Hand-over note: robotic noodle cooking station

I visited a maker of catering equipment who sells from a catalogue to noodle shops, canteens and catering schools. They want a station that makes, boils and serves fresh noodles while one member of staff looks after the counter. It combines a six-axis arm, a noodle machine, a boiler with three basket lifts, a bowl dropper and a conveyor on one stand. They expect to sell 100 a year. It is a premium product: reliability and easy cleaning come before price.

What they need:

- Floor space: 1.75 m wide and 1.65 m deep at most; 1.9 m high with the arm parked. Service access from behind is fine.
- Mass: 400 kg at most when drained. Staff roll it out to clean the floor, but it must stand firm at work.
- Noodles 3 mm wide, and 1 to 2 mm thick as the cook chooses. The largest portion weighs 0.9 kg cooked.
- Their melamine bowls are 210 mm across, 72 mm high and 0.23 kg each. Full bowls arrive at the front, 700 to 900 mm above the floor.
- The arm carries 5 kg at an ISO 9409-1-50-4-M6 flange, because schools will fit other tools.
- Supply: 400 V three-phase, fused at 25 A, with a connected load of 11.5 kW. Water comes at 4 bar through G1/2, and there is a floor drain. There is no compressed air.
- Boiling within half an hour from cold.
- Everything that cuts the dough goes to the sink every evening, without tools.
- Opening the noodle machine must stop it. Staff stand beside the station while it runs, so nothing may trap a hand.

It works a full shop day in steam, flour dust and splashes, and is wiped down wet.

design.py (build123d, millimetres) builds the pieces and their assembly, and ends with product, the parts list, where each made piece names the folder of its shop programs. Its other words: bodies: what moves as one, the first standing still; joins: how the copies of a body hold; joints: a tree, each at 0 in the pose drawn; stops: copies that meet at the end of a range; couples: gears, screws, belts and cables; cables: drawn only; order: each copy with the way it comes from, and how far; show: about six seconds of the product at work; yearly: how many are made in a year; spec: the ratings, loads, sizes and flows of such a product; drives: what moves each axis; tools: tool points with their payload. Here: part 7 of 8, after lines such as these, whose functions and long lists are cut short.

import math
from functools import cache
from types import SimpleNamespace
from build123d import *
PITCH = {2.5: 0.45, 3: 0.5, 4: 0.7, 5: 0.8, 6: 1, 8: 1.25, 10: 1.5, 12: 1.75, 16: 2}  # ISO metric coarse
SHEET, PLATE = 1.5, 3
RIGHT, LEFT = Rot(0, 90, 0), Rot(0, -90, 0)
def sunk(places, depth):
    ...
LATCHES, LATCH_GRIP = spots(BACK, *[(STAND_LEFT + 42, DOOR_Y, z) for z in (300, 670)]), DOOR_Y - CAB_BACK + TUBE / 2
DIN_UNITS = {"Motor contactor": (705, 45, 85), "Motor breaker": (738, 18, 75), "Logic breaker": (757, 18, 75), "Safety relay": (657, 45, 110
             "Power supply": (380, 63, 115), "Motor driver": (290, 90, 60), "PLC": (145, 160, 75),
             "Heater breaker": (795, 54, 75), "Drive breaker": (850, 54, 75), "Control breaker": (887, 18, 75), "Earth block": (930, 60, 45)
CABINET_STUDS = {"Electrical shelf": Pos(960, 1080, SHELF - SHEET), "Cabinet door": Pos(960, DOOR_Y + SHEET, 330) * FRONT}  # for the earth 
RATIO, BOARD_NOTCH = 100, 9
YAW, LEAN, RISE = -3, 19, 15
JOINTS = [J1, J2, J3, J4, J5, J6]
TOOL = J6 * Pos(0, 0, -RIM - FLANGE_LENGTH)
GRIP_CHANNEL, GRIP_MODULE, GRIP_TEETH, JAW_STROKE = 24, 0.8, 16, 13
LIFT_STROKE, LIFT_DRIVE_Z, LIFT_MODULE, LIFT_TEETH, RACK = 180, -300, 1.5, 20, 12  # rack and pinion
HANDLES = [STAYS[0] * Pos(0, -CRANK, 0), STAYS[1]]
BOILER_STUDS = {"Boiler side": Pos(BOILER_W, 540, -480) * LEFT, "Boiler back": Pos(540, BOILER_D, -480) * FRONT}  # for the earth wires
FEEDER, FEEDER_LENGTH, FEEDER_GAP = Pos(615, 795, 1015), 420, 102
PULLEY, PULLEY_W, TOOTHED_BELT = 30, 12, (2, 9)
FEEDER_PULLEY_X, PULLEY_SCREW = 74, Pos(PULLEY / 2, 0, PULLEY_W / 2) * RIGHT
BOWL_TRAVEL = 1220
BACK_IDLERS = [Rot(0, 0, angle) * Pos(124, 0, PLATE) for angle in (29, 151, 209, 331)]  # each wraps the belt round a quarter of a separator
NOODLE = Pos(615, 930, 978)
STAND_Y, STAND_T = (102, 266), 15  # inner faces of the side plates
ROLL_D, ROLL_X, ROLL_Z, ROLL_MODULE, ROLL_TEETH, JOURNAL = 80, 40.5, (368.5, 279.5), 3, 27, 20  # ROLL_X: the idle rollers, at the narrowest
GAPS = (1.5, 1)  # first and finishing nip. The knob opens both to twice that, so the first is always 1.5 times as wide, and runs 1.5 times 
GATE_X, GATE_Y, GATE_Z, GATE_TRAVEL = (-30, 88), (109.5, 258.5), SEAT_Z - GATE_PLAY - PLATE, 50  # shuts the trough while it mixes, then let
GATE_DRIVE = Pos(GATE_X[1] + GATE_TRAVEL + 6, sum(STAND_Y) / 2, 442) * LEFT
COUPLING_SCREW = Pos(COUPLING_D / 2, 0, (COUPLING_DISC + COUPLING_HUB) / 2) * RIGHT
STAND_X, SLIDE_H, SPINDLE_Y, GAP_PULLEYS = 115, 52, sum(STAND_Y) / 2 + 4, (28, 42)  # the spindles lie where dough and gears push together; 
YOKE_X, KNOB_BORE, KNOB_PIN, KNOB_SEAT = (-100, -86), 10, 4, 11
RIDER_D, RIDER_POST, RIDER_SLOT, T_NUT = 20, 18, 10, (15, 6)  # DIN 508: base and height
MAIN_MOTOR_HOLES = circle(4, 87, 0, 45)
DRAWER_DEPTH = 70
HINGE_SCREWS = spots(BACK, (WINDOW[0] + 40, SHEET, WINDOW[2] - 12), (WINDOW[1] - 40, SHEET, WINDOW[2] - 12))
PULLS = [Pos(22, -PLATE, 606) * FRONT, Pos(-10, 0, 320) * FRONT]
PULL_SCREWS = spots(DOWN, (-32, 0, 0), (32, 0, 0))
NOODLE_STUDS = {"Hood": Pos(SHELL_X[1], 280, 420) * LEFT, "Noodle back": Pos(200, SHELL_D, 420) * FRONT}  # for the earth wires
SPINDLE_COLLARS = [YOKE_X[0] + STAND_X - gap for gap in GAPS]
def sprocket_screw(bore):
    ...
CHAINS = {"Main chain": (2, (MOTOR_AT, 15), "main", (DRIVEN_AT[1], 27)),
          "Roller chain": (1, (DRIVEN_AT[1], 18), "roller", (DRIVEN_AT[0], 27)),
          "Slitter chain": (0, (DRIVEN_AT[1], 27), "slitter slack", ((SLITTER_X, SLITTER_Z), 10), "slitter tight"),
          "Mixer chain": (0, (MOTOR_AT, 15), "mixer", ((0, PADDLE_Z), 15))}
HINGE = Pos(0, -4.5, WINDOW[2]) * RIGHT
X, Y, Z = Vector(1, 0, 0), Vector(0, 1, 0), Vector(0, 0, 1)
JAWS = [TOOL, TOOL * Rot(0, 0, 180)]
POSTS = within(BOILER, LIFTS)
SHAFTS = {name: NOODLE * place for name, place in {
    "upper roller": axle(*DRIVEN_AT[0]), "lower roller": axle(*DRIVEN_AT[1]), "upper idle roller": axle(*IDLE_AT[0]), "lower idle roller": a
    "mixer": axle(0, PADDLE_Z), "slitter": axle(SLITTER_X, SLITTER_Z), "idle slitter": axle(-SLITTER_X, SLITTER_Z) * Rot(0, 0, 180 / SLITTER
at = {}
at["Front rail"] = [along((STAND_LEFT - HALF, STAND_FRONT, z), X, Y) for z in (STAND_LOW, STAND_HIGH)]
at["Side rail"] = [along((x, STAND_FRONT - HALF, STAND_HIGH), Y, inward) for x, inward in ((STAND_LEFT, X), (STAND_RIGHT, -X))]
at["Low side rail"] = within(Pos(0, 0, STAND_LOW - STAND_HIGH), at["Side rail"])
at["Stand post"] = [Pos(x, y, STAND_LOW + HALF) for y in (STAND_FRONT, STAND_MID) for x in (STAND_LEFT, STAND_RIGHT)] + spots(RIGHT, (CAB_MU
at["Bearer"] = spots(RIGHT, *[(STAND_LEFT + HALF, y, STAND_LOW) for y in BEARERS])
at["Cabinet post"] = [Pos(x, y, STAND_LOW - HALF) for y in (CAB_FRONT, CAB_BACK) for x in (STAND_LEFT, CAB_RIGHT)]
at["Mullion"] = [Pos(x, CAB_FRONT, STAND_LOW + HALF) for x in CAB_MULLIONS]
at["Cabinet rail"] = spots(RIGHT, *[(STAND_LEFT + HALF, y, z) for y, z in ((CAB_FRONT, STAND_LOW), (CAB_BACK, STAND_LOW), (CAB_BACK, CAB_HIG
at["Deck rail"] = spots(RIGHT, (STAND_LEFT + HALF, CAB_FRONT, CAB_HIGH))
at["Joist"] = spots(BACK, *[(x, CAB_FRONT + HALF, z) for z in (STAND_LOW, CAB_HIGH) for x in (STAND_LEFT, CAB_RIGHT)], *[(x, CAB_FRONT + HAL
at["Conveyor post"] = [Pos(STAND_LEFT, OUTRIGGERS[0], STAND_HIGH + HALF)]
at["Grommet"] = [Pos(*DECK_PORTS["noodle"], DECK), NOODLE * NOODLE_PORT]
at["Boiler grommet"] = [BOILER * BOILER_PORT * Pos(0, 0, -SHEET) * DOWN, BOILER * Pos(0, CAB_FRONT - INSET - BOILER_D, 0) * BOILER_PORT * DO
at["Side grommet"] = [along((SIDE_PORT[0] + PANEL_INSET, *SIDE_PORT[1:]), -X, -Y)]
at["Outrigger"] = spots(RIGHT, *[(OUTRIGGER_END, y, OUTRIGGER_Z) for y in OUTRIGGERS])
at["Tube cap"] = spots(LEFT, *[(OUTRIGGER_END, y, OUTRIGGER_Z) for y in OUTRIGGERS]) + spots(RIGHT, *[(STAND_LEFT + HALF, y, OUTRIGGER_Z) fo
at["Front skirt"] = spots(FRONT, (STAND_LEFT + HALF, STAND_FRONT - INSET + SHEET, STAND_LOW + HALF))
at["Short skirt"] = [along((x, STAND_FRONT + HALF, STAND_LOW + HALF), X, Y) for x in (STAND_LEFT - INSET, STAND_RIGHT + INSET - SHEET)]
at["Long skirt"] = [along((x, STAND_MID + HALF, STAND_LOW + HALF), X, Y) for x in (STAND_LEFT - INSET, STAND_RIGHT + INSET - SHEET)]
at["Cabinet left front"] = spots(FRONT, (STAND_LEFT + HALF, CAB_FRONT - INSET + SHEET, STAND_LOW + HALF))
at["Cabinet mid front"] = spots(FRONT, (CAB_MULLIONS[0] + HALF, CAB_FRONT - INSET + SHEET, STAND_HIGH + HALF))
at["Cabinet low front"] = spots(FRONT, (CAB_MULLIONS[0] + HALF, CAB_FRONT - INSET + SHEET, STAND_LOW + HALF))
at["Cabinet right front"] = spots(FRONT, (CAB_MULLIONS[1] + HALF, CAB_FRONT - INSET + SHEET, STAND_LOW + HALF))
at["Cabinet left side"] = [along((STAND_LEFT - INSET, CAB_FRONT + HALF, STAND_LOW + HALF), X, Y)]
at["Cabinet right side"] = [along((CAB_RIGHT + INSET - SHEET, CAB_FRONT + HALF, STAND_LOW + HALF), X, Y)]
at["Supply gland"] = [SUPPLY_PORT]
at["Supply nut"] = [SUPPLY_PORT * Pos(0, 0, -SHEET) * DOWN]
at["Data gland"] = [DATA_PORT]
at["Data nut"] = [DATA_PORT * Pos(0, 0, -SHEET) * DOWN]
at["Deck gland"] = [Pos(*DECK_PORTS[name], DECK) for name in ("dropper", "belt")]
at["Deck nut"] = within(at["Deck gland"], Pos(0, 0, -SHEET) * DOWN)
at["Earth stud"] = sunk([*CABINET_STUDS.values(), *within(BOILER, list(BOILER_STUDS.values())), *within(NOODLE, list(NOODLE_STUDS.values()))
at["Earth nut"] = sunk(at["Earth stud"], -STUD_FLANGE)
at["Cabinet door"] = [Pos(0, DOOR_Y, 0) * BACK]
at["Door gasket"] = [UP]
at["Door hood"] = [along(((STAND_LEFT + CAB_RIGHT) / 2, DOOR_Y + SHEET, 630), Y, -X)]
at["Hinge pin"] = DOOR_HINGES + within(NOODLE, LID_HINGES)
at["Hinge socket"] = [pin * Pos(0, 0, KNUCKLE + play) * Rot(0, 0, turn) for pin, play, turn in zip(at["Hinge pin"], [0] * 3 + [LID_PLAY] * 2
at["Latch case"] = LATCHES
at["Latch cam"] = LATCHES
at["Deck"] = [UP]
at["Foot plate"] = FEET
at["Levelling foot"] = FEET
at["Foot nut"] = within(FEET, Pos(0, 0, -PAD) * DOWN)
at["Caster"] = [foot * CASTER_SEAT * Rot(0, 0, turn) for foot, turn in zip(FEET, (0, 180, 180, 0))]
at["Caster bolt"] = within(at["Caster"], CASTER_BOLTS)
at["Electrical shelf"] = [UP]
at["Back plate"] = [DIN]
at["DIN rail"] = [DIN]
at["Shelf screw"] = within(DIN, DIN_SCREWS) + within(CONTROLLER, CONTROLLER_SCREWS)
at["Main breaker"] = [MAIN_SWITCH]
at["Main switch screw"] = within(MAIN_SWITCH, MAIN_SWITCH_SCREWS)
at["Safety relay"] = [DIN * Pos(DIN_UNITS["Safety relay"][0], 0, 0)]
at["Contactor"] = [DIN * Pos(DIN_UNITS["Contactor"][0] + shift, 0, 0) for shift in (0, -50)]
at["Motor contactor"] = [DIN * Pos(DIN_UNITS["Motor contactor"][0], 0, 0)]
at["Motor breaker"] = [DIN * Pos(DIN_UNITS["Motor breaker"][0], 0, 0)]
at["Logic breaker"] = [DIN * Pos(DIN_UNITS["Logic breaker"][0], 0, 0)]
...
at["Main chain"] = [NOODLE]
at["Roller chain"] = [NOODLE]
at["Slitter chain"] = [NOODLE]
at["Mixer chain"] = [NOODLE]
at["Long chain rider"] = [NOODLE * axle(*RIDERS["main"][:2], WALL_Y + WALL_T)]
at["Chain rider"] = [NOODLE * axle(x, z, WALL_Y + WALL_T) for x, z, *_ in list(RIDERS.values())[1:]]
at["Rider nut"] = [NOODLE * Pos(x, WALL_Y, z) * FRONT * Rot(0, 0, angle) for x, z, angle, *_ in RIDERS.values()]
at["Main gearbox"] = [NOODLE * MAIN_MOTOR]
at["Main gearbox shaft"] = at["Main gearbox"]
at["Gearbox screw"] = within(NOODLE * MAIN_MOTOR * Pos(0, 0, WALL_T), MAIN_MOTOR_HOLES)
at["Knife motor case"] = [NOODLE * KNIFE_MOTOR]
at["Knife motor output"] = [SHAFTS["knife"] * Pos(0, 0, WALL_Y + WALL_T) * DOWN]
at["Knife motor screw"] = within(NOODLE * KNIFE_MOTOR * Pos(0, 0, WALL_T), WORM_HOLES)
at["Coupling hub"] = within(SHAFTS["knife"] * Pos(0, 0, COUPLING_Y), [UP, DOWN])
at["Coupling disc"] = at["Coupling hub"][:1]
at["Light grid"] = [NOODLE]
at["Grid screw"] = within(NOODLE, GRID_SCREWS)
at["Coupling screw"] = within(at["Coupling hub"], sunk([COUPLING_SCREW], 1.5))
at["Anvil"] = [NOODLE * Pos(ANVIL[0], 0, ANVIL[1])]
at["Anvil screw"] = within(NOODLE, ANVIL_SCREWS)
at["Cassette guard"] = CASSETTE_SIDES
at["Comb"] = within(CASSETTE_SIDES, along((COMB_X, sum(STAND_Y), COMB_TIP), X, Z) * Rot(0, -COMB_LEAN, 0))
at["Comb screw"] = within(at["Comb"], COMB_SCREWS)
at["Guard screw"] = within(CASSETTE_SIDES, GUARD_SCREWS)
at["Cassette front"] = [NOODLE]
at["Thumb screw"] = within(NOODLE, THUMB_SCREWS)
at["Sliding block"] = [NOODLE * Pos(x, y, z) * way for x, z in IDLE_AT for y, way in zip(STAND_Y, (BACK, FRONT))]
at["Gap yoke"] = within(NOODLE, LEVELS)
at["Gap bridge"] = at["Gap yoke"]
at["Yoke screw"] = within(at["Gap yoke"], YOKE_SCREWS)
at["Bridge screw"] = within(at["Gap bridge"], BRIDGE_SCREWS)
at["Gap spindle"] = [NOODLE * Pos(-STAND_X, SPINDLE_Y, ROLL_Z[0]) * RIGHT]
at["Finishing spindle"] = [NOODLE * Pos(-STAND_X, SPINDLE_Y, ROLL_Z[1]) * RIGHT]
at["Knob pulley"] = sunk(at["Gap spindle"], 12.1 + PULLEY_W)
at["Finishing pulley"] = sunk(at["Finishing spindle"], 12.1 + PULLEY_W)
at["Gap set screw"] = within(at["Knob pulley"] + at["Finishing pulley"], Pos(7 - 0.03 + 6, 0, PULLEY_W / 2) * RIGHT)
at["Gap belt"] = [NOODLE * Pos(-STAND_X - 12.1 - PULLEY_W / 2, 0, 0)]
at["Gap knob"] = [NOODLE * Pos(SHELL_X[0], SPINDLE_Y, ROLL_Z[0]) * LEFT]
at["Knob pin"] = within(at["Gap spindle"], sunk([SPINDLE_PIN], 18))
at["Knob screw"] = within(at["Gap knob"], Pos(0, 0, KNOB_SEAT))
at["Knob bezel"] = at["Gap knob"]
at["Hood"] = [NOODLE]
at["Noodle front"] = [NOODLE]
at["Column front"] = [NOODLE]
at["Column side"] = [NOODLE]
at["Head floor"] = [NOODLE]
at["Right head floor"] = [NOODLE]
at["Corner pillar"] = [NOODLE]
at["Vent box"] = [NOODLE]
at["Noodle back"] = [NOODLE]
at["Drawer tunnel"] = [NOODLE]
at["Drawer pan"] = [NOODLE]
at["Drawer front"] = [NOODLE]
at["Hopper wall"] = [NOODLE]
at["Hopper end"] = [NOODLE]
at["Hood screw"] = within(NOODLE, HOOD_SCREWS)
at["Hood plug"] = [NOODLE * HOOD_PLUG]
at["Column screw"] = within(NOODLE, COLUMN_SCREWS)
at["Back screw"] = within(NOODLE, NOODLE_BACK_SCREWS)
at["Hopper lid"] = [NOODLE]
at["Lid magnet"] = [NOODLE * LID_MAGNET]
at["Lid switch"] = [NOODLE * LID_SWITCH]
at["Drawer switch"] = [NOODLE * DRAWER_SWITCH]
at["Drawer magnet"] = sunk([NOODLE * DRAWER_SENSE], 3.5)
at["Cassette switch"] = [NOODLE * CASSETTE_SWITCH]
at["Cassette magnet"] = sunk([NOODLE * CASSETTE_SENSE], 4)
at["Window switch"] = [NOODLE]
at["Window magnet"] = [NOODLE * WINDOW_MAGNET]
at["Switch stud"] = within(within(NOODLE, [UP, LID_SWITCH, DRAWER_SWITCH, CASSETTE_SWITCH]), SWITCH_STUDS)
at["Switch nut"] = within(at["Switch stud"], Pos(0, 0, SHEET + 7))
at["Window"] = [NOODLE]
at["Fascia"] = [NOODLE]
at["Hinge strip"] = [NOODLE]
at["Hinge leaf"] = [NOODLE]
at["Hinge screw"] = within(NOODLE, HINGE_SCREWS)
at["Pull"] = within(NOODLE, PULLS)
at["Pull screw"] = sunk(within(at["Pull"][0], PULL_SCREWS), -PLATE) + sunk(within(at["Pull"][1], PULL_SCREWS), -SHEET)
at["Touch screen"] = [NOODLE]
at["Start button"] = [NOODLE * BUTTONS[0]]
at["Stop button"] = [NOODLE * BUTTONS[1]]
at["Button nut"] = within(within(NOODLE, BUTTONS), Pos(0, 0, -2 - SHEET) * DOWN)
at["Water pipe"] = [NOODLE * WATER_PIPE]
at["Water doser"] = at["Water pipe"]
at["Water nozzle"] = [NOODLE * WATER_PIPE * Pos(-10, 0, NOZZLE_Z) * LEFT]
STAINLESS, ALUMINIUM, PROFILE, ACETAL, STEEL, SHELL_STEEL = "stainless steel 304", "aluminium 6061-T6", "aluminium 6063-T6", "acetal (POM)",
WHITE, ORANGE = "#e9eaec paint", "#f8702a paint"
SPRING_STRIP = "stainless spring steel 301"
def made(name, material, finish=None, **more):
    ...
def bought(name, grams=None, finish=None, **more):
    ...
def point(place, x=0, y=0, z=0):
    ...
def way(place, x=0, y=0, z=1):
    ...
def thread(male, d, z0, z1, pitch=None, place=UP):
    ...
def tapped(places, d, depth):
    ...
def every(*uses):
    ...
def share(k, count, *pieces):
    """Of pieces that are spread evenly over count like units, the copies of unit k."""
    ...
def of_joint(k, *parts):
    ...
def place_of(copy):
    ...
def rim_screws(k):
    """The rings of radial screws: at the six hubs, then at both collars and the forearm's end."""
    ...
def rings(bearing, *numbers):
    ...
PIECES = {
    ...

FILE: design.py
    "Gate rod": bought("linear actuator 24 V 20 W, 200 N, stroke 50, with end switches", 90, "stainless steel", threads=tapped([Pos(0, 0, GATE_DRIVE.position.X - GATE_X[1])], 5, 12)),
    "Gate bracket": made("Gate bracket", STAINLESS),
    "Cheek": made("Cheek", ACETAL, "white plastic"),
    "Front cheek": made("Front cheek", ACETAL, "white plastic"),
    "Port bung": bought("food-grade flanged silicone bung 40, with pull tab", 40, "#d8dde2 plastic", material="silicone"),
    "Throat bar": made("Throat bar", STAINLESS),
    "Throat screw": bought("ISO10642 M5x35", material=STAINLESS),
    "Upper scraper": made("Upper scraper", SPRING_STRIP, flexible=True),
    "Lower scraper": made("Lower scraper", SPRING_STRIP, flexible=True),
    "Scraper bar": made("Scraper bar", STAINLESS),
    "Comb bar": made("Comb bar", STAINLESS),
    "Roller bearing outer ring": bought("BEARING 6004"),
    "Roller bearing inner ring": bought("BEARING 6004"),
    "Roller wave washer": bought("stainless wave spring washer for a 42 mm seat, free height 3, 90 N at 1", 1.5, "stainless steel"),
    "Slitter wave washer": bought("stainless wave spring washer for a 24 mm seat, free height 2.5, 60 N at 1", 0.5, "stainless steel"),
    "Roller gear": made("Roller gear", "steel C45", "steel"),
    "Slitter gear": made("Slitter gear", "stainless steel 420"),
    "Gear key": bought("parallel key DIN 6885 6 x 6 x 30", 8, "steel"),
    "Long key": bought("parallel key DIN 6885 6 x 6 x 56", 15, "steel"),
    "Slitter key": bought("stainless parallel key DIN 6885 4 x 4 x 16", 2, "stainless steel"),
    "Wall bush": bought("oiled sintered bronze bush 20 x 26 x 10", 15, "brass", material="sintered bronze"),
    "Slitter bush": bought("oiled sintered bronze bush 12 x 18 x 16", 14, "brass", material="sintered bronze"),
    "Gear set screw": bought("ISO4026 M5x6", material=STAINLESS),
    "Large sprocket": bought("sprocket 06B, 27 teeth, bore 20, 18 wide", 260, "steel", threads=tapped([sprocket_screw(JOURNAL)], 4, 4.2)),
    "Roller sprocket": bought("sprocket 06B, 18 teeth, bore 20, 18 wide", 140, "steel", threads=tapped([sprocket_screw(JOURNAL)], 4, 4.2)),
    "Drive sprocket": bought("sprocket 06B, 15 teeth, plain bore 20, 18 wide", 110, "steel"),
    "Shear pin": bought("brass shear pin 2.5 x 34, grooved", 1.4, "brass", material="brass C360"),
    "Slitter sprocket": bought("sprocket 06B, 10 teeth, bore 12 with keyway, 18 wide", 45, "steel", threads=tapped([sprocket_screw(12)], 4, 3.2)),
    "Sprocket set screw": bought("ISO4026 M4x4", material=STAINLESS),
    "Main chain": bought("roller chain ISO 606 06B, pitch 9.525, 762 mm long, 80 links", 312, "blackened steel"),
    "Roller chain": bought("roller chain ISO 606 06B, pitch 9.525, 419 mm long, 44 links", 170, "blackened steel"),
    "Slitter chain": bought("roller chain ISO 606 06B, pitch 9.525, 324 mm long, 34 links", 132, "blackened steel"),
    "Mixer chain": bought("roller chain ISO 606 06B, pitch 9.525, 933 mm long, 98 links", 380, "blackened steel"),
    "Long chain rider": bought("chain tensioner: PE-UHMW rider 20 x 55 on a steel post M8", 60, "#2f6b4a plastic", threads=[thread(True, 8, 0, -16)]),
    "Chain rider": bought("chain tensioner: PE-UHMW rider 20 x 35 on a steel post M8", 40, "#2f6b4a plastic", threads=[thread(True, 8, 0, -16)]),
    "Rider nut": bought("T-slot nut DIN 508 M8 x 10", 13, "blackened steel", threads=[thread(False, 8, T_NUT[1], -T_NUT[1])]),
    "Main gearbox": bought("worm gear motor size 040, 400 V 0.75 kW 2800 rpm, 40:1, with output flange", 11500, "#56708f paint", threads=tapped(MAIN_MOTOR_HOLES, 8, 9)),
    "Main gearbox shaft": bought("worm gear motor size 040, 400 V 0.75 kW 2800 rpm, 40:1, with output flange", 800, "steel"),
    "Gearbox screw": bought("ISO10642 M8x18", material=STAINLESS),
    "Knife motor screw": bought("ISO10642 M4x16", material=STAINLESS),
    "Coupling hub": bought("Oldham coupling 25, stainless hub, D bore 8", 36, "stainless steel", threads=tapped([COUPLING_SCREW], 4, 9.5)),
    "Coupling disc": bought("Oldham coupling 25, acetal disc", 4, "black plastic", material=ACETAL),
    "Light grid": bought("reflex light grid 24 V, four beams, 250 mm, self-testing", 40, "black plastic"),
    "Anvil": made("Anvil", "stainless steel 420"),
    "Anvil screw": bought("ISO10642 M5x25", material=STAINLESS),
    "Cassette guard": made("Cassette guard", STAINLESS),
    "Comb": made("Comb", STAINLESS),
    "Cassette front": made("Cassette front", STAINLESS),
    "Thumb screw": bought("knurled thumb screw DIN 464 M5 x 20", 15, "stainless steel", threads=[thread(True, 5, 0, -20)]),
    "Sliding block": made("Sliding block", STAINLESS),
    "Gap yoke": made("Gap yoke", STAINLESS, threads=tapped([Pos(YOKE_X[0], SPINDLE_Y, 0) * LEFT], 12, YOKE_X[1] - YOKE_X[0])),
    "Gap bridge": made("Gap bridge", ALUMINIUM),
    "Yoke screw": bought("ISO4762 M6x25", material=STAINLESS),
    "Gap spindle": made("Gap spindle", "brass C360", "brass", threads=[thread(True, 12, SPINDLE_COLLARS[0] + 4.5, SPINDLE_COLLARS[0] + 16)]),
    "Finishing spindle": made("Finishing spindle", "brass C360", "brass", threads=[thread(True, 12, SPINDLE_COLLARS[1] + 4.5, SPINDLE_COLLARS[1] + 16)]),
    "Knob pulley": bought("toothed pulley HTD 3M, 30 teeth, bore 14", 16, "aluminium", threads=tapped(sunk([PULLEY_SCREW], (PULLEY - GAP_PULLEYS[0]) / 2), 4, 7)),
    "Finishing pulley": bought("toothed pulley HTD 3M, 45 teeth, bore 14", 42, "aluminium", threads=tapped(sunk([PULLEY_SCREW], (PULLEY - GAP_PULLEYS[1]) / 2), 4, 14)),
    "Gap belt": bought("toothed belt HTD 291-3M-9", 7, "black rubber", material="rubber"),
    "Gap knob": made("Gap knob", "brass C360", "brass"),
    "Knob pin": bought("ISO2338 4x18"),
    "Knob screw": bought("ISO4762 M5x50", material=STAINLESS),
    "Knob bezel": made("Knob bezel", ALUMINIUM, "#b8461a paint"),
    "Hood": made("Hood", SHELL_STEEL, ORANGE),
    "Noodle front": made("Noodle front", SHELL_STEEL, ORANGE),
    "Column front": made("Column front", SHELL_STEEL, ORANGE),
    "Column side": made("Column side", SHELL_STEEL, ORANGE),
    "Head floor": made("Head floor", SHELL_STEEL, ORANGE),
    "Right head floor": made("Right head floor", SHELL_STEEL, ORANGE),
    "Corner pillar": made("Corner pillar", SHELL_STEEL, ORANGE),
    "Vent box": made("Vent box", SHELL_STEEL, ORANGE),
    "Noodle back": made("Noodle back", SHELL_STEEL, ORANGE),
    "Drawer tunnel": made("Drawer tunnel", SHELL_STEEL, ORANGE),
    "Drawer pan": made("Drawer pan", SHELL_STEEL, ORANGE),
    "Drawer front": made("Drawer front", SHELL_STEEL, ORANGE),
    "Hopper wall": made("Hopper wall", STAINLESS),
    "Hopper end": made("Hopper end", STAINLESS),
    "Hood plug": bought("rubber blanking plug 14", 1, "black rubber", material="rubber EPDM"),
    "Hopper lid": made("Hopper lid", STAINLESS),
    "Window switch": bought("magnetic safety switch 24 V, two channels, on at 4 mm, sure off at 14", 15, "#d8182a plastic"),
    "Window magnet": bought("MAGNET 8x3"),
    "Switch stud": bought("STUD M3x12", material=STAINLESS),
    "Switch nut": bought("ISO4032 M3", material=STAINLESS),
    "Window": made("Window", "acrylic", "#3a3a48 plastic"),
    "Fascia": made("Fascia", "acrylic", "#3a3c4c plastic"),
    "Hinge strip": bought("continuous friction hinge 386", 170, "aluminium", threads=tapped(sunk(HINGE_SCREWS, SHEET), 4, 9)),
    "Hinge leaf": bought("continuous friction hinge 386", 55, "aluminium"),
    "Pull": bought("bar pull, 64 centres", 25, "aluminium", threads=tapped(PULL_SCREWS, 4, 10)),
    "Touch screen": bought("touch screen 7 inch, 24 V 6 W", 520, "white plastic"),
    "Start button": bought("push button 22 mm, 24 V", 30, "#8fe0b0 plastic", threads=[thread(True, 22, 0, -20, 1.5)]),
    "Stop button": bought("emergency stop switch 22 mm, two channels", 50, "#d8182a plastic", threads=[thread(True, 22, 0, -20, 1.5)]),
    "Button nut": bought("panel nut M22 x 1.5", 4, "black plastic", threads=[thread(False, 22, 5, 0, 1.5)]),
    "Water pipe": made("Water pipe", STAINLESS),
    "Water doser": bought("solenoid dosing valve 24 V, push-in collets 16 and 8", 180, "black plastic"),
    "Water nozzle": made("Water nozzle", STAINLESS),
}

# Bodies and joints
LINKS = ["frame", "shoulder", "upper arm", "forearm", "wrist 1", "wrist 2", "tool"]
AXES = ["base", "shoulder", "elbow", "wrist 1", "wrist 2", "wrist 3"]
RANGES = [(-360, 360), (-175 + LEAN, 175 + LEAN), (-160 - (90 + LEAN - RISE), 160 - (90 + LEAN - RISE)), (-360, 360), (-360, 360), (-360, 360)]
HOUSING_LINK, HUB_LINK = [LINKS[k] for k in (1, 2, 2, 3, 4, 5)], [LINKS[k] for k in (0, 1, 3, 4, 5, 6)]
bodies, joints, couples, drives, stops, joins = {link: [] for link in LINKS}, [], [], [], [], []


def joint(name, on, copies, place, kind="hinge", axis=(0, 0, 1), moves=None, **more):
    bodies.setdefault(moves or name, []).extend(copies)
    joints.append({"name": name, "type": kind, "on": on, "moves": moves or name, "at": point(place), "axis": way(place, *axis), **more})


def couple(follows, drive, follower, driver, **more):
    couples.append({"follows": follows, "drive": drive, "between": [follower, driver], **more})


def drive(name, by, rated, peak, speed, brake=False):
    drives.append({"joint": name, "by": by, "rated": rated, "peak": peak, "speed": speed, "brake": brake})


def join(kind, first, *others):
    joins.extend([first, other, kind] for other in others)


for k, name in enumerate(AXES):
    one = lambda part, n=0: of_joint(k, part)[n]
    bodies[HOUSING_LINK[k]] += of_joint(k, "housing", "motor cup", "rear plate", "reducer case", "stator", "bearing outer ring", "wave washer", "brake body", "drive board", "cable plate", "lid", "lid gasket",
                                        "lip seal", "long pillar", "short pillar", "reducer screw", "brake screw", "lid screw") + [f"Lead sleeve-{k + 1}"]
    bodies[HUB_LINK[k]] += of_joint(k, "hub", "centre tube", "reducer output", "shaft seal", "output encoder", "hub screw") + rim_screws(k)
    joint(name, LINKS[k], [], JOINTS[k], moves=LINKS[k + 1], range=list(RANGES[k]))
    joint(f"{name} rotor", HOUSING_LINK[k], of_joint(k, "motor shaft", "rotor", "wave generator", "bearing inner ring", "brake disc", "motor encoder"), JOINTS[k])
    couple(f"{name} rotor", name, one("wave generator"), one("reducer output"), ratio=RATIO if k > 1 else -RATIO, unit=True)
    drive(name, of_joint(k, "stator", "rotor"), *((65, 150) if k < 3 else (10, 36)), 180, brake=True)
    join("glue", one("motor cup"), one("stator"))
    join("glue", one("motor shaft"), one("rotor"), one("wave generator"), one("brake disc"), one("motor encoder"))
    join("press", one("motor shaft"), *of_joint(k, "bearing inner ring"))
    join("press", one("motor cup"), one("bearing outer ring"))
    join("press", one("rear plate"), f"Lead sleeve-{k + 1}")  # the rear bearing slides in this plate, against its wave washer
    join("glue", one("centre tube"), one("hub"))
    join("press", one("centre tube"), one("output encoder"))  # its hub clamps with a screw of its own, and comes off when the board is changed
    join("glue", one("housing"), one("lip seal"))
    join("press", one("reducer output"), one("shaft seal"))
bodies["upper arm"] += every("Arm collar", "Upper arm tube", "Collar pin") + rim_screws(6) + rim_screws(7)
bodies["forearm"] += every("Forearm") + rim_screws(8)
bodies["tool"] += every("Tool flange", "Tool plug", "Tool lamp", "Teach button", "Tool converter", "Flange dowel", "Gripper adapter", "Adapter screw", "Body dowel",
                        "Gripper body", "Gripper sleeve", "Gripper screw", "Gripper guide", "Gripper cover", "Guide screw", "Gripper servo", "Servo screw")
join("glue", "Upper arm tube-1", *every("Arm collar"))
join("press", "Tool flange-1", "Flange dowel-1")
join("glue", "Tool flange-1", *every("Tool converter", "Tool lamp", "Teach button"))
join("press", "Arm plate-1", *every("Foot dowel"))
join("press", "Gripper adapter-1", *every("Body dowel"))
for collar, pin in zip(every("Arm collar"), every("Collar pin")):
    join("press", pin, collar, "Upper arm tube-1")
join("press", "Gripper body-1", "Gripper sleeve-1")

GRIP_RATE = math.pi * GRIP_MODULE * GRIP_TEETH / 360  # mm a degree
joint("gripper", "tool", every("Gripper servo shaft", "Gripper pinion", "Gripper set screw"), TOOL, range=[0, JAW_STROKE / GRIP_RATE])
drive("gripper", every("Gripper servo", "Gripper servo shaft"), 0.8, 1.7, 240, brake=True)  # the brake closes without current, so the basket stays held at a stop
for k, name in enumerate(("rear jaw", "front jaw")):
    joint(name, "tool", share(k, 2, "Gripper jaw", "Gripper finger", "Finger screw"), JAWS[k], "slide", (-1, 0, 0), range=[0, JAW_STROKE])
    couple(name, "gripper", f"Gripper jaw-{k + 1}", "Gripper pinion-1", ratio=GRIP_RATE)
    stops += [{"joint": name, "at": end, "between": [f"Gripper jaw-{k + 1}", "Gripper cover-1"]} for end in (0, JAW_STROKE)]

LIFT_RATE = math.pi * LIFT_MODULE * LIFT_TEETH / 360
LIFT_TURN = LIFT_STROKE / LIFT_RATE

for k, n in enumerate((1, 2, 3)):
    joint(f"lift {n} pinion", "frame", share(k, 3, "Lift motor output", "Lift pinion", "Pinion set screw"), at["Lift motor output"][k], range=[0, LIFT_TURN])
    joint(f"lift {n}", "frame", share(k, 3, "Lift post", "Lift rack", "Nut bar", "Hanger saddle", "Saddle screw", "Post screw", "Hanger arm", "Hanger ring", "Post cap"), POSTS[k], "slide", (0, 0, -1), range=[0, LIFT_STROKE])
    couple(f"lift {n}", f"lift {n} pinion", f"Lift rack-{n}", f"Lift pinion-{n}", ratio=LIFT_RATE)
    drive(f"lift {n} pinion", share(k, 3, "Lift motor case", "Lift motor output"), 2.4, 6, 240, brake=True)  # it has no brake: its worm locks itself
    stops += [{"joint": f"lift {n}", "at": 0, "between": [f"Lift rack-{n}", "Boiler rim-1"]}, {"joint": f"lift {n}", "at": LIFT_STROKE, "between": [f"Hanger saddle-{n}", f"Post bush-{n}"]}]
    join("weld", f"Lift post-{n}", f"Lift rack-{n}")
    join("weld", f"Hanger arm-{n}", f"Hanger saddle-{n}", f"Hanger ring-{n}")
    join("glue", f"Lift post-{n}", f"Nut bar-{n}", f"Post cap-{n}")
BASKET_STAYS = every("Cranked stay", "Handle stay")
for n, stay in enumerate(BASKET_STAYS, 1):
    join("weld", f"Basket foot-{n}", f"Basket wall-{n}", f"Basket floor-{n}")
    join("weld", f"Basket rim-{n}", f"Basket wall-{n}", f"Basket key-{n}")
    basket = share(n - 1, 2, "Basket wall", "Basket foot", "Basket floor", "Basket rim", "Basket key", "Basket handle") + [stay]
    joint(f"basket {n}", f"lift {n}", basket, at["Basket rim"][n - 1], "slide", range=[0, 200], loose=True)
    join("weld", stay, f"Basket rim-{n}")
    join("glue", stay, f"Basket handle-{n}")

joint("conveyor", "frame", every("Drive roller", "Conveyor motor output") + every("Belt bearing inner ring")[2:4], at["Drive roller"][0])
joint("conveyor idler", "frame", every("Idler roller") + every("Belt bearing outer ring")[:2], at["Idler roller"][0])
couple("conveyor idler", "conveyor", "Idler roller-1", "Drive roller-1", belt="Conveyor belt-1")
drive("conveyor", every("Conveyor motor case", "Conveyor motor output"), 2, 5, 480)
joint("feeder motor", "frame", ["Belt motor output-1", "Motor pulley-1", "Pulley set screw-1"], at["Belt motor output"][0])
joint("feeder", "frame", ["Feeder roller-2", "Motor pulley-3", "Pulley set screw-3"] + every("Belt bearing inner ring")[6:], at["Feeder roller"][1])
joint("feeder idler", "frame", ["Feeder roller-1", "Jog knob-1"] + every("Belt bearing inner ring")[4:6], at["Feeder roller"][0])
couple("feeder", "feeder motor", "Motor pulley-3", "Motor pulley-1", belt="Feeder drive belt-1")
couple("feeder idler", "feeder", "Feeder roller-1", "Feeder roller-2", belt="Feeder belt-1")
drive("feeder motor", ["Belt motor case-1", "Belt motor output-1"], 1.9, 5, 300)
for n, (inside, outside) in enumerate(zip(["Idler axle-1"] * 2 + ["Drive roller-1"] * 2 + ["Feeder roller-1"] * 2 + ["Feeder roller-2"] * 2, ["Idler roller-1"] * 2 + every("Drive block", "Take-up block", "Feeder block")), 1):
    join("press", inside, f"Belt bearing inner ring-{n}")
    join("press", outside, f"Belt bearing outer ring-{n}")
join("glue", "Feeder roller-1", "Jog knob-1")
joint("bowl", "frame", ["Bowl-1"], at["Bowl"][0], "slide", (0, -1, 0), range=[0, BOWL_TRAVEL], loose=True)
join("rests", "Scrap bowl-1", "Deck-1")

joint("dropper", "frame", ["Belt motor output-2", "Motor pulley-2", "Pulley set screw-2"], at["Belt motor output"][1])
drive("dropper", ["Belt motor case-2", "Belt motor output-2"], 1.9, 5, 300)
for n in (1, 2, 3, 4):
    joint(f"separator {n}", "frame", [f"Separator-{n}", f"Separator pulley-{n}", f"Separator screw-{n}"], at["Separator"][n - 1])
    couple(f"separator {n}", "dropper", f"Separator pulley-{n}", "Motor pulley-2", belt="Dropper belt-1")
    join("glue", f"Separator pulley-{n}", f"Separator screw-{n}")  # thread-locker: the screw is a peg in the hub, and is not drawn tight
for n, idler in enumerate(every("Belt idler", "Toothed idler"), 1):
    joint(f"belt idler {n}", "frame", [idler], place_of(idler))
    couple(f"belt idler {n}", "dropper", idler, "Motor pulley-2", belt="Dropper belt-1", crossed=n <= len(BACK_IDLERS))

SPROCKETS = dict(zip(every("Large sprocket", "Roller sprocket", "Slitter sprocket"), every("Sprocket set screw", "Socket set screw")))


def sprockets(*copies):
    return [*copies, *[SPROCKETS[copy] for copy in copies]]


def roller_gear(k):
    return share(k, 4, "Roller gear", "Gear set screw", "Gear key")


SHAFT_COPIES = {
    "upper roller": ["Driven roller-1", "Long key-1"] + roller_gear(0) + sprockets("Large sprocket-1"),
    "lower roller": ["Driven roller-2", "Long key-2"] + roller_gear(1) + sprockets("Large sprocket-2", "Large sprocket-3", "Roller sprocket-1"),
    "upper idle roller": ["Idle roller-1"] + roller_gear(2),
    "lower idle roller": ["Idle roller-2"] + roller_gear(3),
    "mixer": every("Mixer shaft", "Mixer beater", "Beater screw") + ["Drive sprocket-3", "Shear pin-3"],
    "slitter": every("Driven slitter", "Slitter socket") + share(0, 2, "Slitter gear", "Slitter set screw") + ["Slitter key-1", "Slitter key-3"] + sprockets("Slitter sprocket-1"),
    "idle slitter": ["Idle slitter-1", "Slitter key-2"] + share(1, 2, "Slitter gear", "Slitter set screw"),
    "knife": every("Knife shaft", "Knife blade", "Blade screw", "Knife motor output", "Coupling hub", "Coupling disc", "Coupling screw")}
SHAFT_RINGS = {ring: every(f"Roller bearing {ring} ring", f"Slitter bearing {ring} ring") for ring in ("inner", "outer")}
SLIDING = {"upper idle roller": "gap", "lower idle roller": "finishing gap"}
joint("noodle drive", "frame", every("Main gearbox shaft") + every("Drive sprocket")[:2] + every("Shear pin")[:2], at["Main gearbox"][0])
joint("gap knob", "frame", every("Gap spindle", "Knob pulley", "Knob pin", "Gap knob", "Knob screw") + every("Gap set screw")[:1], at["Gap spindle"][0], range=[0, 360 * GAPS[0] / PITCH[12]], holds_by=["Gap spindle-1", "Gap yoke-1"])
joint("finishing spindle", "frame", every("Finishing spindle", "Finishing pulley") + every("Gap set screw")[1:], at["Finishing spindle"][0])
couple("finishing spindle", "gap knob", "Finishing pulley-1", "Knob pulley-1", belt="Gap belt-1")
for k, (name, turns, spindle) in enumerate(zip(SLIDING.values(), ("gap knob", "finishing spindle"), every("Gap spindle", "Finishing spindle"))):
    joint(name, "frame", share(k, 2, "Sliding block", "Gap yoke", "Yoke screw") + SHAFT_RINGS["outer"][4 + 2 * k:6 + 2 * k], place_of(spindle), "slide", (0, 0, -1), range=[0, GAPS[k]])
    couple(name, turns, f"Gap yoke-{k + 1}", spindle, ratio=PITCH[12] / 360)
    stops += [{"joint": name, "at": 0, "between": [f"Sliding block-{2 * k + 1}", "Front side plate-1"]}, {"joint": name, "at": GAPS[k], "between": [f"Gap yoke-{k + 1}", spindle]}]
for k, (name, copies) in enumerate(SHAFT_COPIES.items()):
    inner, outer = (SHAFT_RINGS[ring][2 * k:2 * k + 2] for ring in SHAFT_RINGS)
    joint(name, SLIDING.get(name, "frame"), copies + inner, SHAFTS[name] * Pos(0, 0, sum(STAND_Y) / 2))
    join("press", copies[0], *inner)
    for seat, bearing in zip(share(k - 2, 2, "Sliding block"), outer) if name in SLIDING else [("Rear side plate-1" if k < 5 else "Rear cassette plate-1", outer[1])]:
        join("press", seat, bearing)
couple("lower roller", "noodle drive", "Large sprocket-2", "Drive sprocket-1", belt="Main chain-1")
couple("upper roller", "lower roller", "Large sprocket-1", "Roller sprocket-1", belt="Roller chain-1")
couple("slitter", "lower roller", "Slitter sprocket-1", "Large sprocket-3", belt="Slitter chain-1")
couple("mixer", "noodle drive", "Drive sprocket-3", "Drive sprocket-2", belt="Mixer chain-1")
couple("upper idle roller", "upper roller", "Roller gear-3", "Roller gear-1", ratio=-1)
couple("lower idle roller", "lower roller", "Roller gear-4", "Roller gear-2", ratio=-1)
couple("idle slitter", "slitter", "Slitter gear-2", "Slitter gear-1", ratio=-1)
drive("noodle drive", every("Main gearbox", "Main gearbox shaft"), 40, 60, 420)
drive("knife", every("Knife motor case", "Knife motor output"), 1.9, 5, 300)
joint("gate", "frame", every("Dough gate", "Gate rod", "Gate screw"), at["Gate actuator"][0], "slide", (0, 0, -1), range=[0, GATE_TRAVEL])
drive("gate", every("Gate actuator", "Gate rod"), 200, 300, 35)
stops += [{"joint": "gate", "at": end, "between": ["Gate rod-1", "Gate actuator-1"]} for end in (0, GATE_TRAVEL)]
for n, shaft in enumerate(every("Main gearbox shaft", "Main gearbox shaft", "Mixer shaft"), 1):
    join("press", f"Shear pin-{n}", shaft, f"Drive sprocket-{n}")
for wall, seal in zip(every("Trough wall"), every("Mixer seal")):
    join("press", wall, seal)
join("press", "Front cheek-1", "Port bung-1")
join("glue", "Drawer pan-1", *every("Drawer magnet"))
join("glue", "Rear cassette plate-1", *every("Cassette magnet"))
join("press", "Gap spindle-1", "Knob pin-1")
join("glue", "Chassis wall-1", *every("Wall bush", "Slitter bush"))  # bonded with the shafts in them, so that they line up
join("glue", "Hopper lid-1", *every("Lid magnet"))
join("press", "Hood-1", "Hood plug-1")
DOOR_OPEN, LID_OPEN = 185.8, 146.6  # the lip behind the hinges meets the post, or the hood
joint("door", "frame", every("Cabinet door", "Door gasket", "Door hood", "Latch case") + every("Hinge socket")[:3] + ["Earth stud-2", "Earth nut-2"], at["Hinge socket"][1], axis=(0, 0, -1),
      range=[0, DOOR_OPEN], after={"latch 1": 90, "latch 2": 90}, lifts_off=True)
for n in (1, 2):
    joint(f"latch {n}", "door", [f"Latch cam-{n}"], LATCHES[n - 1], range=[0, 90], holds_by=[f"Latch cam-{n}", f"Latch case-{n}"])
    stops += [{"joint": f"latch {n}", "at": end, "between": [f"Latch cam-{n}", f"Latch case-{n}"]} for end in (0, 90)]
joint("lid", "frame", every("Hopper lid", "Lid magnet") + every("Hinge socket")[3:], at["Hinge socket"][3], axis=(0, 0, -1), range=[0, LID_OPEN], holds_by="hand")
stops += [{"joint": "lid", "at": end, "between": ["Hopper lid-1", "Hood-1"]} for end in (0, LID_OPEN)] + [{"joint": "door", "at": DOOR_OPEN, "between": ["Cabinet door-1", "Cabinet post-4"]}]
joint("window", "frame", ["Window-1", "Window magnet-1", "Hinge leaf-1", "Pull-1"] + every("Pull screw")[:2], NOODLE * HINGE * Pos(0, 0, 40), range=[0, 90], holds_by=["Hinge leaf-1", "Hinge strip-1"])
joint("drawer", "frame", ["Drawer pan-1", "Drawer front-1", "Pull-2"] + every("Pull screw")[2:] + every("Drawer magnet"), NOODLE * PULLS[1], "slide", range=[0, DRAWER_DEPTH], comes_out=True)
stops += [{"joint": "window", "at": 0, "between": ["Window-1", "Noodle front-1"]}, {"joint": "window", "at": 90, "between": ["Hinge leaf-1", "Hinge strip-1"]},
          {"joint": "drawer", "at": 0, "between": ["Drawer front-1", "Drawer tunnel-1"]}]

WELDS = {
    "Front rail-1": ["Low side rail-1", "Low side rail-2", "Stand post-1", "Stand post-2", "Front skirt-1"], "Front rail-2": ["Side rail-1", "Side rail-2", "Stand post-1", "Stand post-2", "Front skirt-1"],
    "Low side rail-1": ["Stand post-3", "Bearer-1", "Bearer-2", "Cabinet post-1", "Short skirt-1", "Long skirt-1", "Foot plate-1"],
    "Low side rail-2": ["Stand post-4", "Bearer-1", "Bearer-2", "Cabinet rail-1", "Short skirt-2", "Long skirt-2", "Foot plate-2"],
    "Side rail-1": ["Stand post-3", "Cabinet post-1", "Conveyor post-1", "Short skirt-1", "Long skirt-1"], "Side rail-2": ["Stand post-4", "Stand post-5", "Short skirt-2", "Long skirt-2"],
    "Cabinet post-1": ["Cabinet rail-1", "Deck rail-1", "Joist-1", "Joist-3", "Outrigger-2", "Cabinet left front-1", "Cabinet left side-1"],
    "Cabinet post-2": ["Cabinet rail-1", "Deck rail-1", "Joist-2", "Joist-4", "Cabinet right front-1", "Cabinet right side-1"],
    "Cabinet post-3": ["Cabinet rail-2", "Cabinet rail-3", "Joist-1", "Joist-3", "Cabinet left side-1"], "Cabinet post-4": ["Cabinet rail-2", "Cabinet rail-3", "Joist-2", "Joist-4", "Cabinet right side-1"],
    "Mullion-1": ["Cabinet rail-1", "Deck rail-1", "Stand post-5", "Cabinet left front-1", "Cabinet mid front-1", "Cabinet low front-1"], "Mullion-2": ["Cabinet rail-1", "Deck rail-1", "Stand post-5", "Cabinet right front-1", "Cabinet mid front-1", "Cabinet low front-1"],
    "Deck rail-1": every("Joist")[4:] + ["Deck-1"], "Cabinet rail-3": every("Joist")[4:] + ["Deck-1"], "Joist-1": ["Foot plate-3"], "Joist-2": ["Foot plate-4"],
    "Cabinet door-1": every("Door hood", "Latch case") + every("Hinge socket")[:3], "Hopper lid-1": every("Hinge socket")[3:],
    **{pin: [base] for pin, base in zip(every("Hinge pin"), ["Cabinet post-4"] * 3 + ["Hood-1"] * 2)},
    "Electrical shelf-1": ["Cabinet rail-1", "Cabinet rail-2", "Joist-1", "Joist-2"], "Back plate-1": every("Cabinet post")[:2] + every("Mullion"), "Outrigger-1": ["Conveyor post-1", "Tube cap-1", "Tube cap-3", "Button shelf-1"], "Outrigger-2": ["Tube cap-2", "Tube cap-4"],
    "Deck-1": every("Arm plate", "Left beam", "Backing beam", "Right beam", "Dropper bracket", "Feeder motor bracket", "Cable duct") + every("Joist")[2:],
    "Dropper pan-1": every("Corner bar", "Cover nut", "Dropper nut"), "Tank-1": every("Tank end", "Boiler well", "Drain socket", "Overflow pipe"), "Boiler well-1": every("Tank end", "Boiler rim"), "Boiler shell-1": every("Boiler rim", "Bearer", "Boiler side"), "Boiler side-1": every("Boiler rim", "Bearer"),
    "Splash ledge-1": every("Boiler rim", "Splash back", "Splash end"), "Splash back-1": every("Splash end"),
    "Noodle base-1": every("Chassis wall", "Base rail"), "Chassis wall-1": every("Gear guard", "Wall spacer", "Cassette rod"),
    "Gate seat-1": every("Trough", "Trough wall"), **{wall: every("Trough") + every("Tie tube")[:2] for wall in every("Trough wall")},
    "Hood-1": every("Noodle front", "Column front", "Head floor", "Corner pillar", "Water pipe", "Hopper wall", "Hopper end"), "Hopper wall-1": every("Hopper end"), "Head floor-1": every("Corner pillar", "Drawer tunnel"),
    "Column front-1": every("Column side"), "Corner pillar-1": every("Vent box"), "Right head floor-1": every("Column side", "Drawer tunnel"), "Drawer pan-1": every("Drawer front")}
for first, others in WELDS.items():
    join("weld", first, *others)
for grommet, sheet in zip(every("Grommet", "Side grommet", "Boiler grommet", "Cable sleeve"), every("Deck", "Noodle base", "Cabinet left side", "Boiler back", "Cabinet low front", "Dropper bracket", "Column side", "Column side", "Chassis wall")):
    join("press", grommet, sheet)
for stud, sheet in zip(every("Earth stud"), every(*CABINET_STUDS, *BOILER_STUDS, *NOODLE_STUDS, "Boiler hatch")):
    join("weld", stud, sheet)  # by capacitor discharge; masked where the sheet is coated
for k, sheet in enumerate(every("Noodle front", "Hood", "Drawer tunnel", "Gear guard")):
    join("press", sheet, *share(k, 4, "Switch stud"))  # clinched in soft DC01
for mat, sheet in zip(every("End mat", "Front mat", "Floor mat"), every("Tank end", "Tank", "Tank")):
    join("glue", mat, sheet)
join("glue", "Cabinet door-1", "Door gasket-1")
join("snap", "DIN rail-1", *every(*DIN_UNITS))
join("glue", "Spout-1", "Tap-1", "Aerator-1")  # with a sealant for drinking water
join("press", "Water doser-1", "Water pipe-1", "Water nozzle-1")  # push-in collets with O-rings
join("glue", "Noodle front-1", "Fascia-1", "Touch screen-1")  # the screen is held by panel clamps of its own, and can be changed
join("glue", "Hood-1", "Knob bezel-1")
join("glue", "Window-1", "Hinge leaf-1", "Window magnet-1")


# Order of assembly. Screws and nuts of the arm, the gripper, the casters and all drives go in with medium thread-locker.
def put(copies, source, travel):
    """One step a copy, each from the same side."""
    return [{"put": [copy], "from": list(source), "travel": travel} for copy in ([copies] if isinstance(copies, str) else copies)]


def together(copies, source, travel):
    return [{"put": list(copies), "from": list(source), "travel": travel}]


def driven(copies, travel=25, side=1):
    """Screws and nuts, each along its own axis; those that lie alike go in one step."""
    ways = {}
    for copy in copies:
        ways.setdefault(tuple(way(place_of(copy), z=side)), []).append(copy)
    return [step for source, some in ways.items() for step in together(some, source, travel)]


def group(name, steps, source, travel):
    return [{"group": name, "steps": steps}, *together([f"@{name}"], source, travel)]


def wound(*pieces):
    # Chains are closed in place by a joining link; endless belts are slipped over their slackened wheels
    return [{"put": [copy], "in_place": "wound"} for copy in every(*pieces)]


def earth_stud(n):
    return driven([f"Earth stud-{n}"], 15) + driven([f"Earth nut-{n}"], 15)


def earthed(sheet, n, source, travel, more=()):
    """A cover that goes on with its earth stud in it."""
    return group(f"{sheet} with stud", [*put(sheet, source, 10), *more, *earth_stud(n)], source, travel)


def joint_steps(k):
    part, rear, front = lambda *names: of_joint(k, *names), way(JOINTS[k]), way(JOINTS[k], z=-1)
    bearing = lambda n: [part("bearing outer ring")[n], part("bearing inner ring")[n]]
    return [*put(part("motor cup"), rear, 50), *together(bearing(0), rear, 60), *put(part("stator", "motor shaft", "rotor"), rear, 100), *together(bearing(1), rear, 40), *put(part("wave washer", "rear plate") + [f"Lead sleeve-{k + 1}"], rear, 40),
            *driven(part("long pillar")), *together(part("brake body", "brake disc"), rear, 30), *driven(part("brake screw")), *put(part("motor encoder"), rear, 20),
            *together(part("reducer case", "reducer output", "wave generator"), front, 40), *put(part("housing"), rear, 130), *driven(part("reducer screw"), 50),
            *put(part("shaft seal", "lip seal", "hub"), front, 30), *driven(part("hub screw"), 30), *put(part("centre tube"), front, 130), *put(part("drive board"), rear, 30), *driven(part("short pillar")[:3], 35),
            *put(part("output encoder", "cable plate"), rear, 25), *driven(part("short pillar")[3:])]


def lid_steps(k):
    """The lids go on last, once the bus is threaded through the arm and plugged in."""
    return put(of_joint(k, "lid gasket", "lid"), way(JOINTS[k]), 15) + driven(of_joint(k, "lid screw"))


def lift_steps(k):
    part, n = lambda *names: share(k, 3, *names), k + 1
    motor = [*put(part("Lift motor plate"), Y, 20), *together(part("Lift motor case", "Lift motor output"), Y, 40), *driven(part("Lift motor screw")), *put(part("Lift pinion"), -Y, 30),
             *driven(part("Pinion set screw"), 15), *driven(part("Limit sensor")), *driven(part("Sensor nut"), 30)]
    return [*put(part("Post bush"), Z, 20), *driven(part("Bush screw")), *group(f"post {n}", put(part("Lift post", "Lift rack"), X, 30), -Z, 1100), *put(part("Lift guide"), -Z, 480),
            *driven(part("Lift front screw")), *group(f"lift drive {n}", motor, Y, 60), *driven(part("Lift plate screw")), *put(part("Nut bar"), Z, 160),
            *group(f"hanger {n}", put(part("Hanger saddle"), Z, 10) + put(part("Hanger arm"), Z, 200) + put(part("Hanger ring"), Z, 200), Z, 300), *driven(part("Saddle screw", "Post screw")), *put(part("Post cap"), Z, 60)]


def basket_steps(n):
    steps = put(share(n - 1, 2, "Basket foot", "Basket floor", "Basket wall", "Basket rim", "Basket key"), Z, 40)
    handle = put(BASKET_STAYS[n - 1], Z, 30) + put(f"Basket handle-{n}", way(HANDLES[n - 1], 0, -1, 0), 30)  # the wood goes in after the welding
    return group(f"basket {n}", steps + handle, Z, 350)


def with_set_screws(wheels, screws, travel):
    """Gears and sprockets go on with their set screws started."""
    return [step for wheel, screw in zip(wheels, screws) for step in group(f"{wheel} with screw", put(wheel, Y, 10) + driven([screw], 20), Y, travel)]


stand = [*put(["Cabinet rail-1", "Cabinet rail-2"], Z, 50), *put(["Cabinet post-1", "Cabinet post-3"], -X, 50), *put(["Cabinet post-2", "Cabinet post-4"], X, 50), *put(every("Joist")[:2], Z, 800),
         *put(every("Electrical shelf", "Mullion", "Back plate"), Z, 800), *put(["Stand post-5", "Cabinet low front-1"], -Y, 60), *put(every("Deck rail") + ["Cabinet rail-3"] + every("Joist")[2:], Z, 60),
         *put(every("Low side rail") + every("Front rail")[:1], -Y, 60), *put(every("Bearer") + every("Stand post")[:4] + every("Side rail") + every("Front rail")[1:] + every("Conveyor post"), Z, 60),
         *put(every("Front skirt", "Cabinet left front", "Cabinet mid front", "Cabinet right front"), -Y, 30),
         *put(every("Outrigger") + every("Tube cap")[:2], -X, 60), *put(every("Tube cap")[2:], X, 30), *put("Button shelf-1", Z, 30), *put(every("Foot plate"), -Z, 30),
         *put(["Short skirt-1", "Long skirt-1", "Cabinet left side-1"], -X, 30), *put(["Short skirt-2", "Long skirt-2", "Cabinet right side-1"], X, 30),
         *put(every("Deck", "Arm plate", "Left beam", "Backing beam", "Right beam", "Dropper bracket", "Feeder motor bracket", "Cable duct"), Z, 150), *put(every("Hinge pin")[:3], Y, 20),
         *[step for n in (1, 2, 3, 4) for step in group(f"foot {n}", put([f"Levelling foot-{n}", f"Foot nut-{n}"], Z, 70), -Z, 70)], *together(every("Caster"), -Z, 30), *driven(every("Caster bolt"), 100)]
boiler = [*put("Tank-1", Z, 10), *put("Tank end-1", -X, 30), *put("Tank end-2", X, 30), *put(every("Drain socket", "Overflow pipe"), -Z, 200), *put(every("Boiler well", "Boiler rim"), Z, 40),
          *put("End mat-1", -X, 10), *put("End mat-2", X, 10), *put("Front mat-1", -Y, 10), *put("Floor mat-1", -Z, 500), *put(every("Boiler shell", "Boiler side"), -Z, 750), *earth_stud(3),
          *put(every("Splash ledge", "Splash back"), -X, 50), *put("Splash end-1", -Y, 20), *put("Splash end-2", Y, 20),
          *[{"put": [copy], "path": [[0, -26, 0], [0, 0, 320]]} for copy in every("Heater")], *put(every("Probe washer"), -Y, 10),
          *[{"put": [copy], "path": [[0, -26, 0], [0, 0, 320]]} for copy in every("Probe")], *driven(every("Heater nut", "Probe nut")), *put(every("Drain valve", "Drain pipe"), -Z, 480),
          *put("Tap washer-1", Z, 20), *group("tap", put(["Tap-1", "Spout-1"], Z, 60) + driven(every("Aerator")), Z, 60), *driven(every("Tap nut"), 40), *[step for k in range(3) for step in lift_steps(k)],
          *put("Vent panel-1", -X, 30), *earthed("Boiler back-1", 4, Y, 40, driven(["Boiler grommet-1"])), *earthed("Boiler hatch-1", 7, X, 40), *driven(every("Boiler screw"))]
BAR_SCREWS, CASSETTE_SCREWS = every("Throat screw", "Scraper bar screw"), every("Anvil screw", "Comb bar screw")  # front and rear by turns
trough = [*put(every("Gate seat", "Trough wall"), Z, 20), *put("Trough-1", X, 40), *put("Trough-2", -X, 40), *put(every("Tie tube")[:2], -Y, 180), *put("Mixer shaft-1", -Y, 260),
          *put("Mixer seal-1", -Y, 30), *put("Mixer seal-2", Y, 110), *put("Mixer beater-1", Z, 110), *driven(every("Beater screw"), 100), *put(every("Gate seal", "Gate guide"), -Z, 20), *driven(every("Gate guide screw"))]
scrapers = [group(f"scraper {k + 1}", put([bar, blade], Z, 30) + driven(share(k, 4, "Scraper screw")), -Y, 200)
            for k, (bar, blade) in enumerate(zip(every("Scraper bar", "Comb bar"), every("Upper scraper", "Lower scraper")))]
bearings = [together(pair, -Y, 30)[0] for pair in zip(*SHAFT_RINGS.values())]  # front and rear by turns; the last six are the cassette's
gate = [*put("Gate bracket-1", Z, 10), *together(every("Gate actuator", "Gate rod"), Z, 30), *driven(every("Actuator screw")), *put("Dough gate-1", -X, 30), *driven(every("Gate screw"))]
roller_stand = [*put("Rear side plate-1", Y, 20), *put(every("Sliding block")[1::2], -X, 120), *bearings[1:10:2], *put("Cheek-1", -Y, 20), *put(every("Driven roller", "Idle roller"), -Y, 140), *scrapers[0], *scrapers[1],
                *put(every("Tie tube")[2:] + every("Throat bar"), -Y, 200), *driven(BAR_SCREWS[1::2], 40), *group("trough", trough, -Y, 120), *put("Front cheek-1", -Y, 30), *bearings[:10:2],
                *group("front plate", put("Front side plate-1", -Y, 10) + together(every("Roller wave washer"), Y, 20), -Y, 40), *put(every("Sliding block")[::2], -Y, 40), *driven(BAR_SCREWS[::2], 40),
                *put(every("Gap yoke"), -X, 50), *driven(every("Yoke screw"), 40), *put(every("Gap spindle", "Finishing spindle", "Gap bridge", "Knob pulley", "Finishing pulley"), -X, 70),
                *driven(every("Bridge screw", "Gap set screw", "Knob pin")), *wound("Gap belt"), *group("gate", gate, X, 160), *driven(every("Bracket screw")),
                *put(every("Gear key"), X, 10), *with_set_screws(every("Roller gear"), every("Gear set screw"), 110), *put("Port bung-1", -Y, 30)]
cassette = [*put("Rear cassette plate-1", Y, 20), *put(every("Cassette magnet"), Y, 10), *bearings[11::2], *group("slitters", put("Driven slitter-1", X, 10) + put("Idle slitter-1", -X, 40), -Y, 120),
            *scrapers[2], *scrapers[3], *put(every("Comb"), -Z, 70), *driven(every("Comb screw")), *group("knife", put(every("Knife shaft", "Knife blade"), -X, 30) + driven(every("Blade screw")), -Y, 120),
            *put("Anvil-1", -Y, 200), *driven(CASSETTE_SCREWS[1::2], 40), *bearings[10::2],
            *group("cassette plate", put("Front cassette plate-1", -Y, 10) + together(every("Slitter wave washer"), Y, 20), -Y, 40), *driven(CASSETTE_SCREWS[::2], 40),
            *[step for key in every("Slitter key")[:2] for step in put(key, way(place_of(key), 1, 0, 0), 6)], *with_set_screws(["Slitter gear-2"], every("Slitter set screw")[1:], 40), *put("Slitter gear-1", Y, 40), *driven(every("Slitter set screw")[:1]),
            *put("Coupling hub-2", Y, 20), *driven(every("Coupling screw")[1:]), *put("Cassette guard-1", -X, 50), *put("Cassette guard-2", X, 50), *driven(every("Guard screw"))]
window = [*together(every("Hinge strip", "Hinge leaf"), -Y, 30), *put("Window-1", Z, 150), *put(["Window magnet-1", "Pull-1"], -Y, 30), *driven(every("Pull screw")[:2])]
shell = [*put("Hood-1", Z, 10), *put(every("Noodle front"), -Y, 30), *put(every("Head floor", "Right head floor"), -Z, 260), *put(every("Drawer tunnel"), Y, 400), *put(every("Hopper wall", "Hopper end"), -Z, 50), *put(every("Column front"), -Y, 80), *put(every("Column side", "Corner pillar", "Vent box"), -Z, 260),
         *put("Water pipe-1", Z, 70), *driven(every("Switch stud")[:6], 15, -1), *put(["Hopper lid-1"] + every("Hinge socket")[3:], Z, 30), *driven(every("Hinge pin")[3:], 25, -1), *earth_stud(5), *put("Touch screen-1", Y, 400),
         *put("Window switch-1", Y, 400), *put(every("Lid switch"), -Z, 30), *put(every("Drawer switch"), X, 30), *driven(every("Switch nut")[:6]),
         *group("doser", put(every("Water doser", "Water nozzle"), -X, 30), -Z, 30), *driven(every("Cable sleeve")[1:3], 10), *put(every("Fascia", "Start button", "Stop button"), -Y, 40), *driven(every("Button nut")),
         *group("window", window, -Y, 30), *driven(every("Hinge screw"), 400), *put("Knob bezel-1", -X, 30), *driven(every("Column screw"))]
chassis = [*put(every("Noodle base", "Chassis wall"), Z, 30), *put(every("Base rail", "Wall spacer", "Cassette rod"), -Y, 30), *group("gear guard", put("Gear guard-1", Z, 10) + driven(every("Switch stud")[6:], 15, -1), -Y, 30)]
noodle = [*group("chassis", chassis, Z, 50), *driven(every("Base screw", "Base nut", "Earth screw")), *driven(["Grommet-2", "Cable sleeve-4"], 10), *put(every("Cassette switch"), Y, 14), *driven(every("Switch nut")[6:], 10),
          *together(every("Main gearbox", "Main gearbox shaft"), -Y, 330), *together(every("Knife motor case", "Knife motor output"), Y, 40), *driven(every("Gearbox screw", "Knife motor screw")),
          *put(["Coupling hub-1", "Coupling disc-1", "Light grid-1"], -Y, 250), *driven(every("Coupling screw")[:1] + every("Grid screw"), 30), *driven(every("Rider nut")[:-1], 15),
          {"put": every("Rider nut")[-1:], "path": [[0, -15, 0], [0, 0, 45], [0, -330, 0]]}, *driven(every("Long chain rider", "Chain rider")),  # the last nut goes in over the gear guard's wing
          *put("Slitter socket-1", -Y, 60), *group("roller stand", roller_stand, -Y, 330), *driven(every("Tie bolt"), 220), *put(every("Wall bush", "Slitter bush", "Long key"), Y, 80), *put("Slitter key-3", X, 6),
          *with_set_screws(*zip(*sorted(SPROCKETS.items(), key=lambda pair: place_of(pair[0]).position.Y)), 70), *put(every("Drive sprocket")[::-1], Y, 70), *put(every("Shear pin"), Z, 40),
          *wound(*CHAINS), *group("shell", shell, -Y, 420), *driven(every("Hood screw", "Hood plug")),
          *put("Gap knob-1", -X, 70), *driven(every("Knob screw"), 110), *put(every("Lid magnet"), Z, 20), *earthed("Noodle back-1", 6, Y, 40), *driven(every("Back screw")),
          *group("cassette", cassette, -Y, 330), *put("Cassette front-1", -Y, 20), *driven(every("Thumb screw")),
          *group("drawer", put("Drawer pan-1", Z, 10) + put(["Drawer front-1", "Pull-2"], -Y, 30) + driven(every("Pull screw")[2:] + every("Drawer magnet")), -Y, 90)]

feeder = [*put("Feeder bed-1", Z, 10), *put("Feeder rail-1", -X, 30), *put("Feeder rail-2", X, 30), *driven(every("Bed screw")[6:]), *put(every("Feeder roller"), Z, 50),
          *[step for n, copy, side in zip((5, 6, 7, 8), every("Take-up block", "Feeder block"), (-X, X, -X, X)) for step in together(rings("Belt bearing", n), side, 50) + put(copy, side, 50)],
          *[step for nut in every("Jack nut") for step in put(nut, Z if place_of(nut).position.Z > FEEDER.position.Z else -Z, 20)], *driven(every("Nose screw"), 80),
          *put(["Jog knob-1", "Motor pulley-3"], X, 30), *driven(["Pulley set screw-3"], 15), *wound("Feeder belt")]
conveyor = [*put("Conveyor bed-1", Z, 10), *put("Conveyor rail-1", -X, 30), *put("Conveyor rail-2", X, 30), *driven(every("Bed screw")[:6]),
            *[step for copy in sorted(every("Slot nut"), key=lambda copy: -place_of(copy).position.Y) for step in put(copy, -Y, 1450)],
            *group("idler", put(every("Idler roller", "Idler axle"), X, 300) + together(rings("Belt bearing", 1), -X, 40) + together(rings("Belt bearing", 2), X, 40), Z, 50),
            *put("Drive roller-1", Z, 50), *together(rings("Belt bearing", 3), -X, 30), *together(rings("Belt bearing", 4), X, 60),
            *put(["Idler block-1", "Drive block-1"], -X, 60), *put(["Idler block-2", "Drive block-2"], X, 60), *driven(every("Tongue screw", "Tension screw"), 35),
            *together(every("Conveyor motor case", "Conveyor motor output"), X, 50), *driven(every("Conveyor motor screw"), 35), *wound("Conveyor belt"),
            *put(every("Sensor clip", "Sensor hood"), Z, 20), *driven(every("Clip screw")), *put(every("Bowl sensor"), Y, 45), *driven(every("Sensor screw"), 12)]
keeper = [*put("Keeper plate-1", Z, 10), *together(["Belt motor case-2", "Belt motor output-2"], Z, 40), *driven(every("Belt motor screw")[4:]), *put("Motor pulley-2", -Z, 30), *driven(["Pulley set screw-2"], 15)]
dropper = [*put(every("Dropper pan", "Corner bar"), Z, 50), *driven(every("Cover nut", "Dropper nut"), 10), *together(every("Guide rod", "Separator axle", "Idler pin"), Z, 100), *driven(every("Rod screw")), *driven(every("Keeper pillar")), *together(every("Belt idler", "Toothed idler", "Separator pulley"), Z, 400),
           *group("keeper", keeper, Z, 400), *wound("Dropper belt"), *driven(every("Keeper screw")), *together(every("Separator"), Z, 400), *driven(every("Separator screw"), 15),
           *put("Dropper cover-1", Z, 400), *driven(every("Cover screw"))]
outward = way(TOOL, z=-1)
slide = [*put("Gripper guide-1", outward, 10), *together(every("Gripper servo", "Gripper servo shaft"), way(TOOL), 30), *driven(every("Servo screw")),
         *put("Gripper pinion-1", outward, 30), *driven(every("Gripper set screw"), 40), *put(every("Gripper jaw"), outward, 30)]
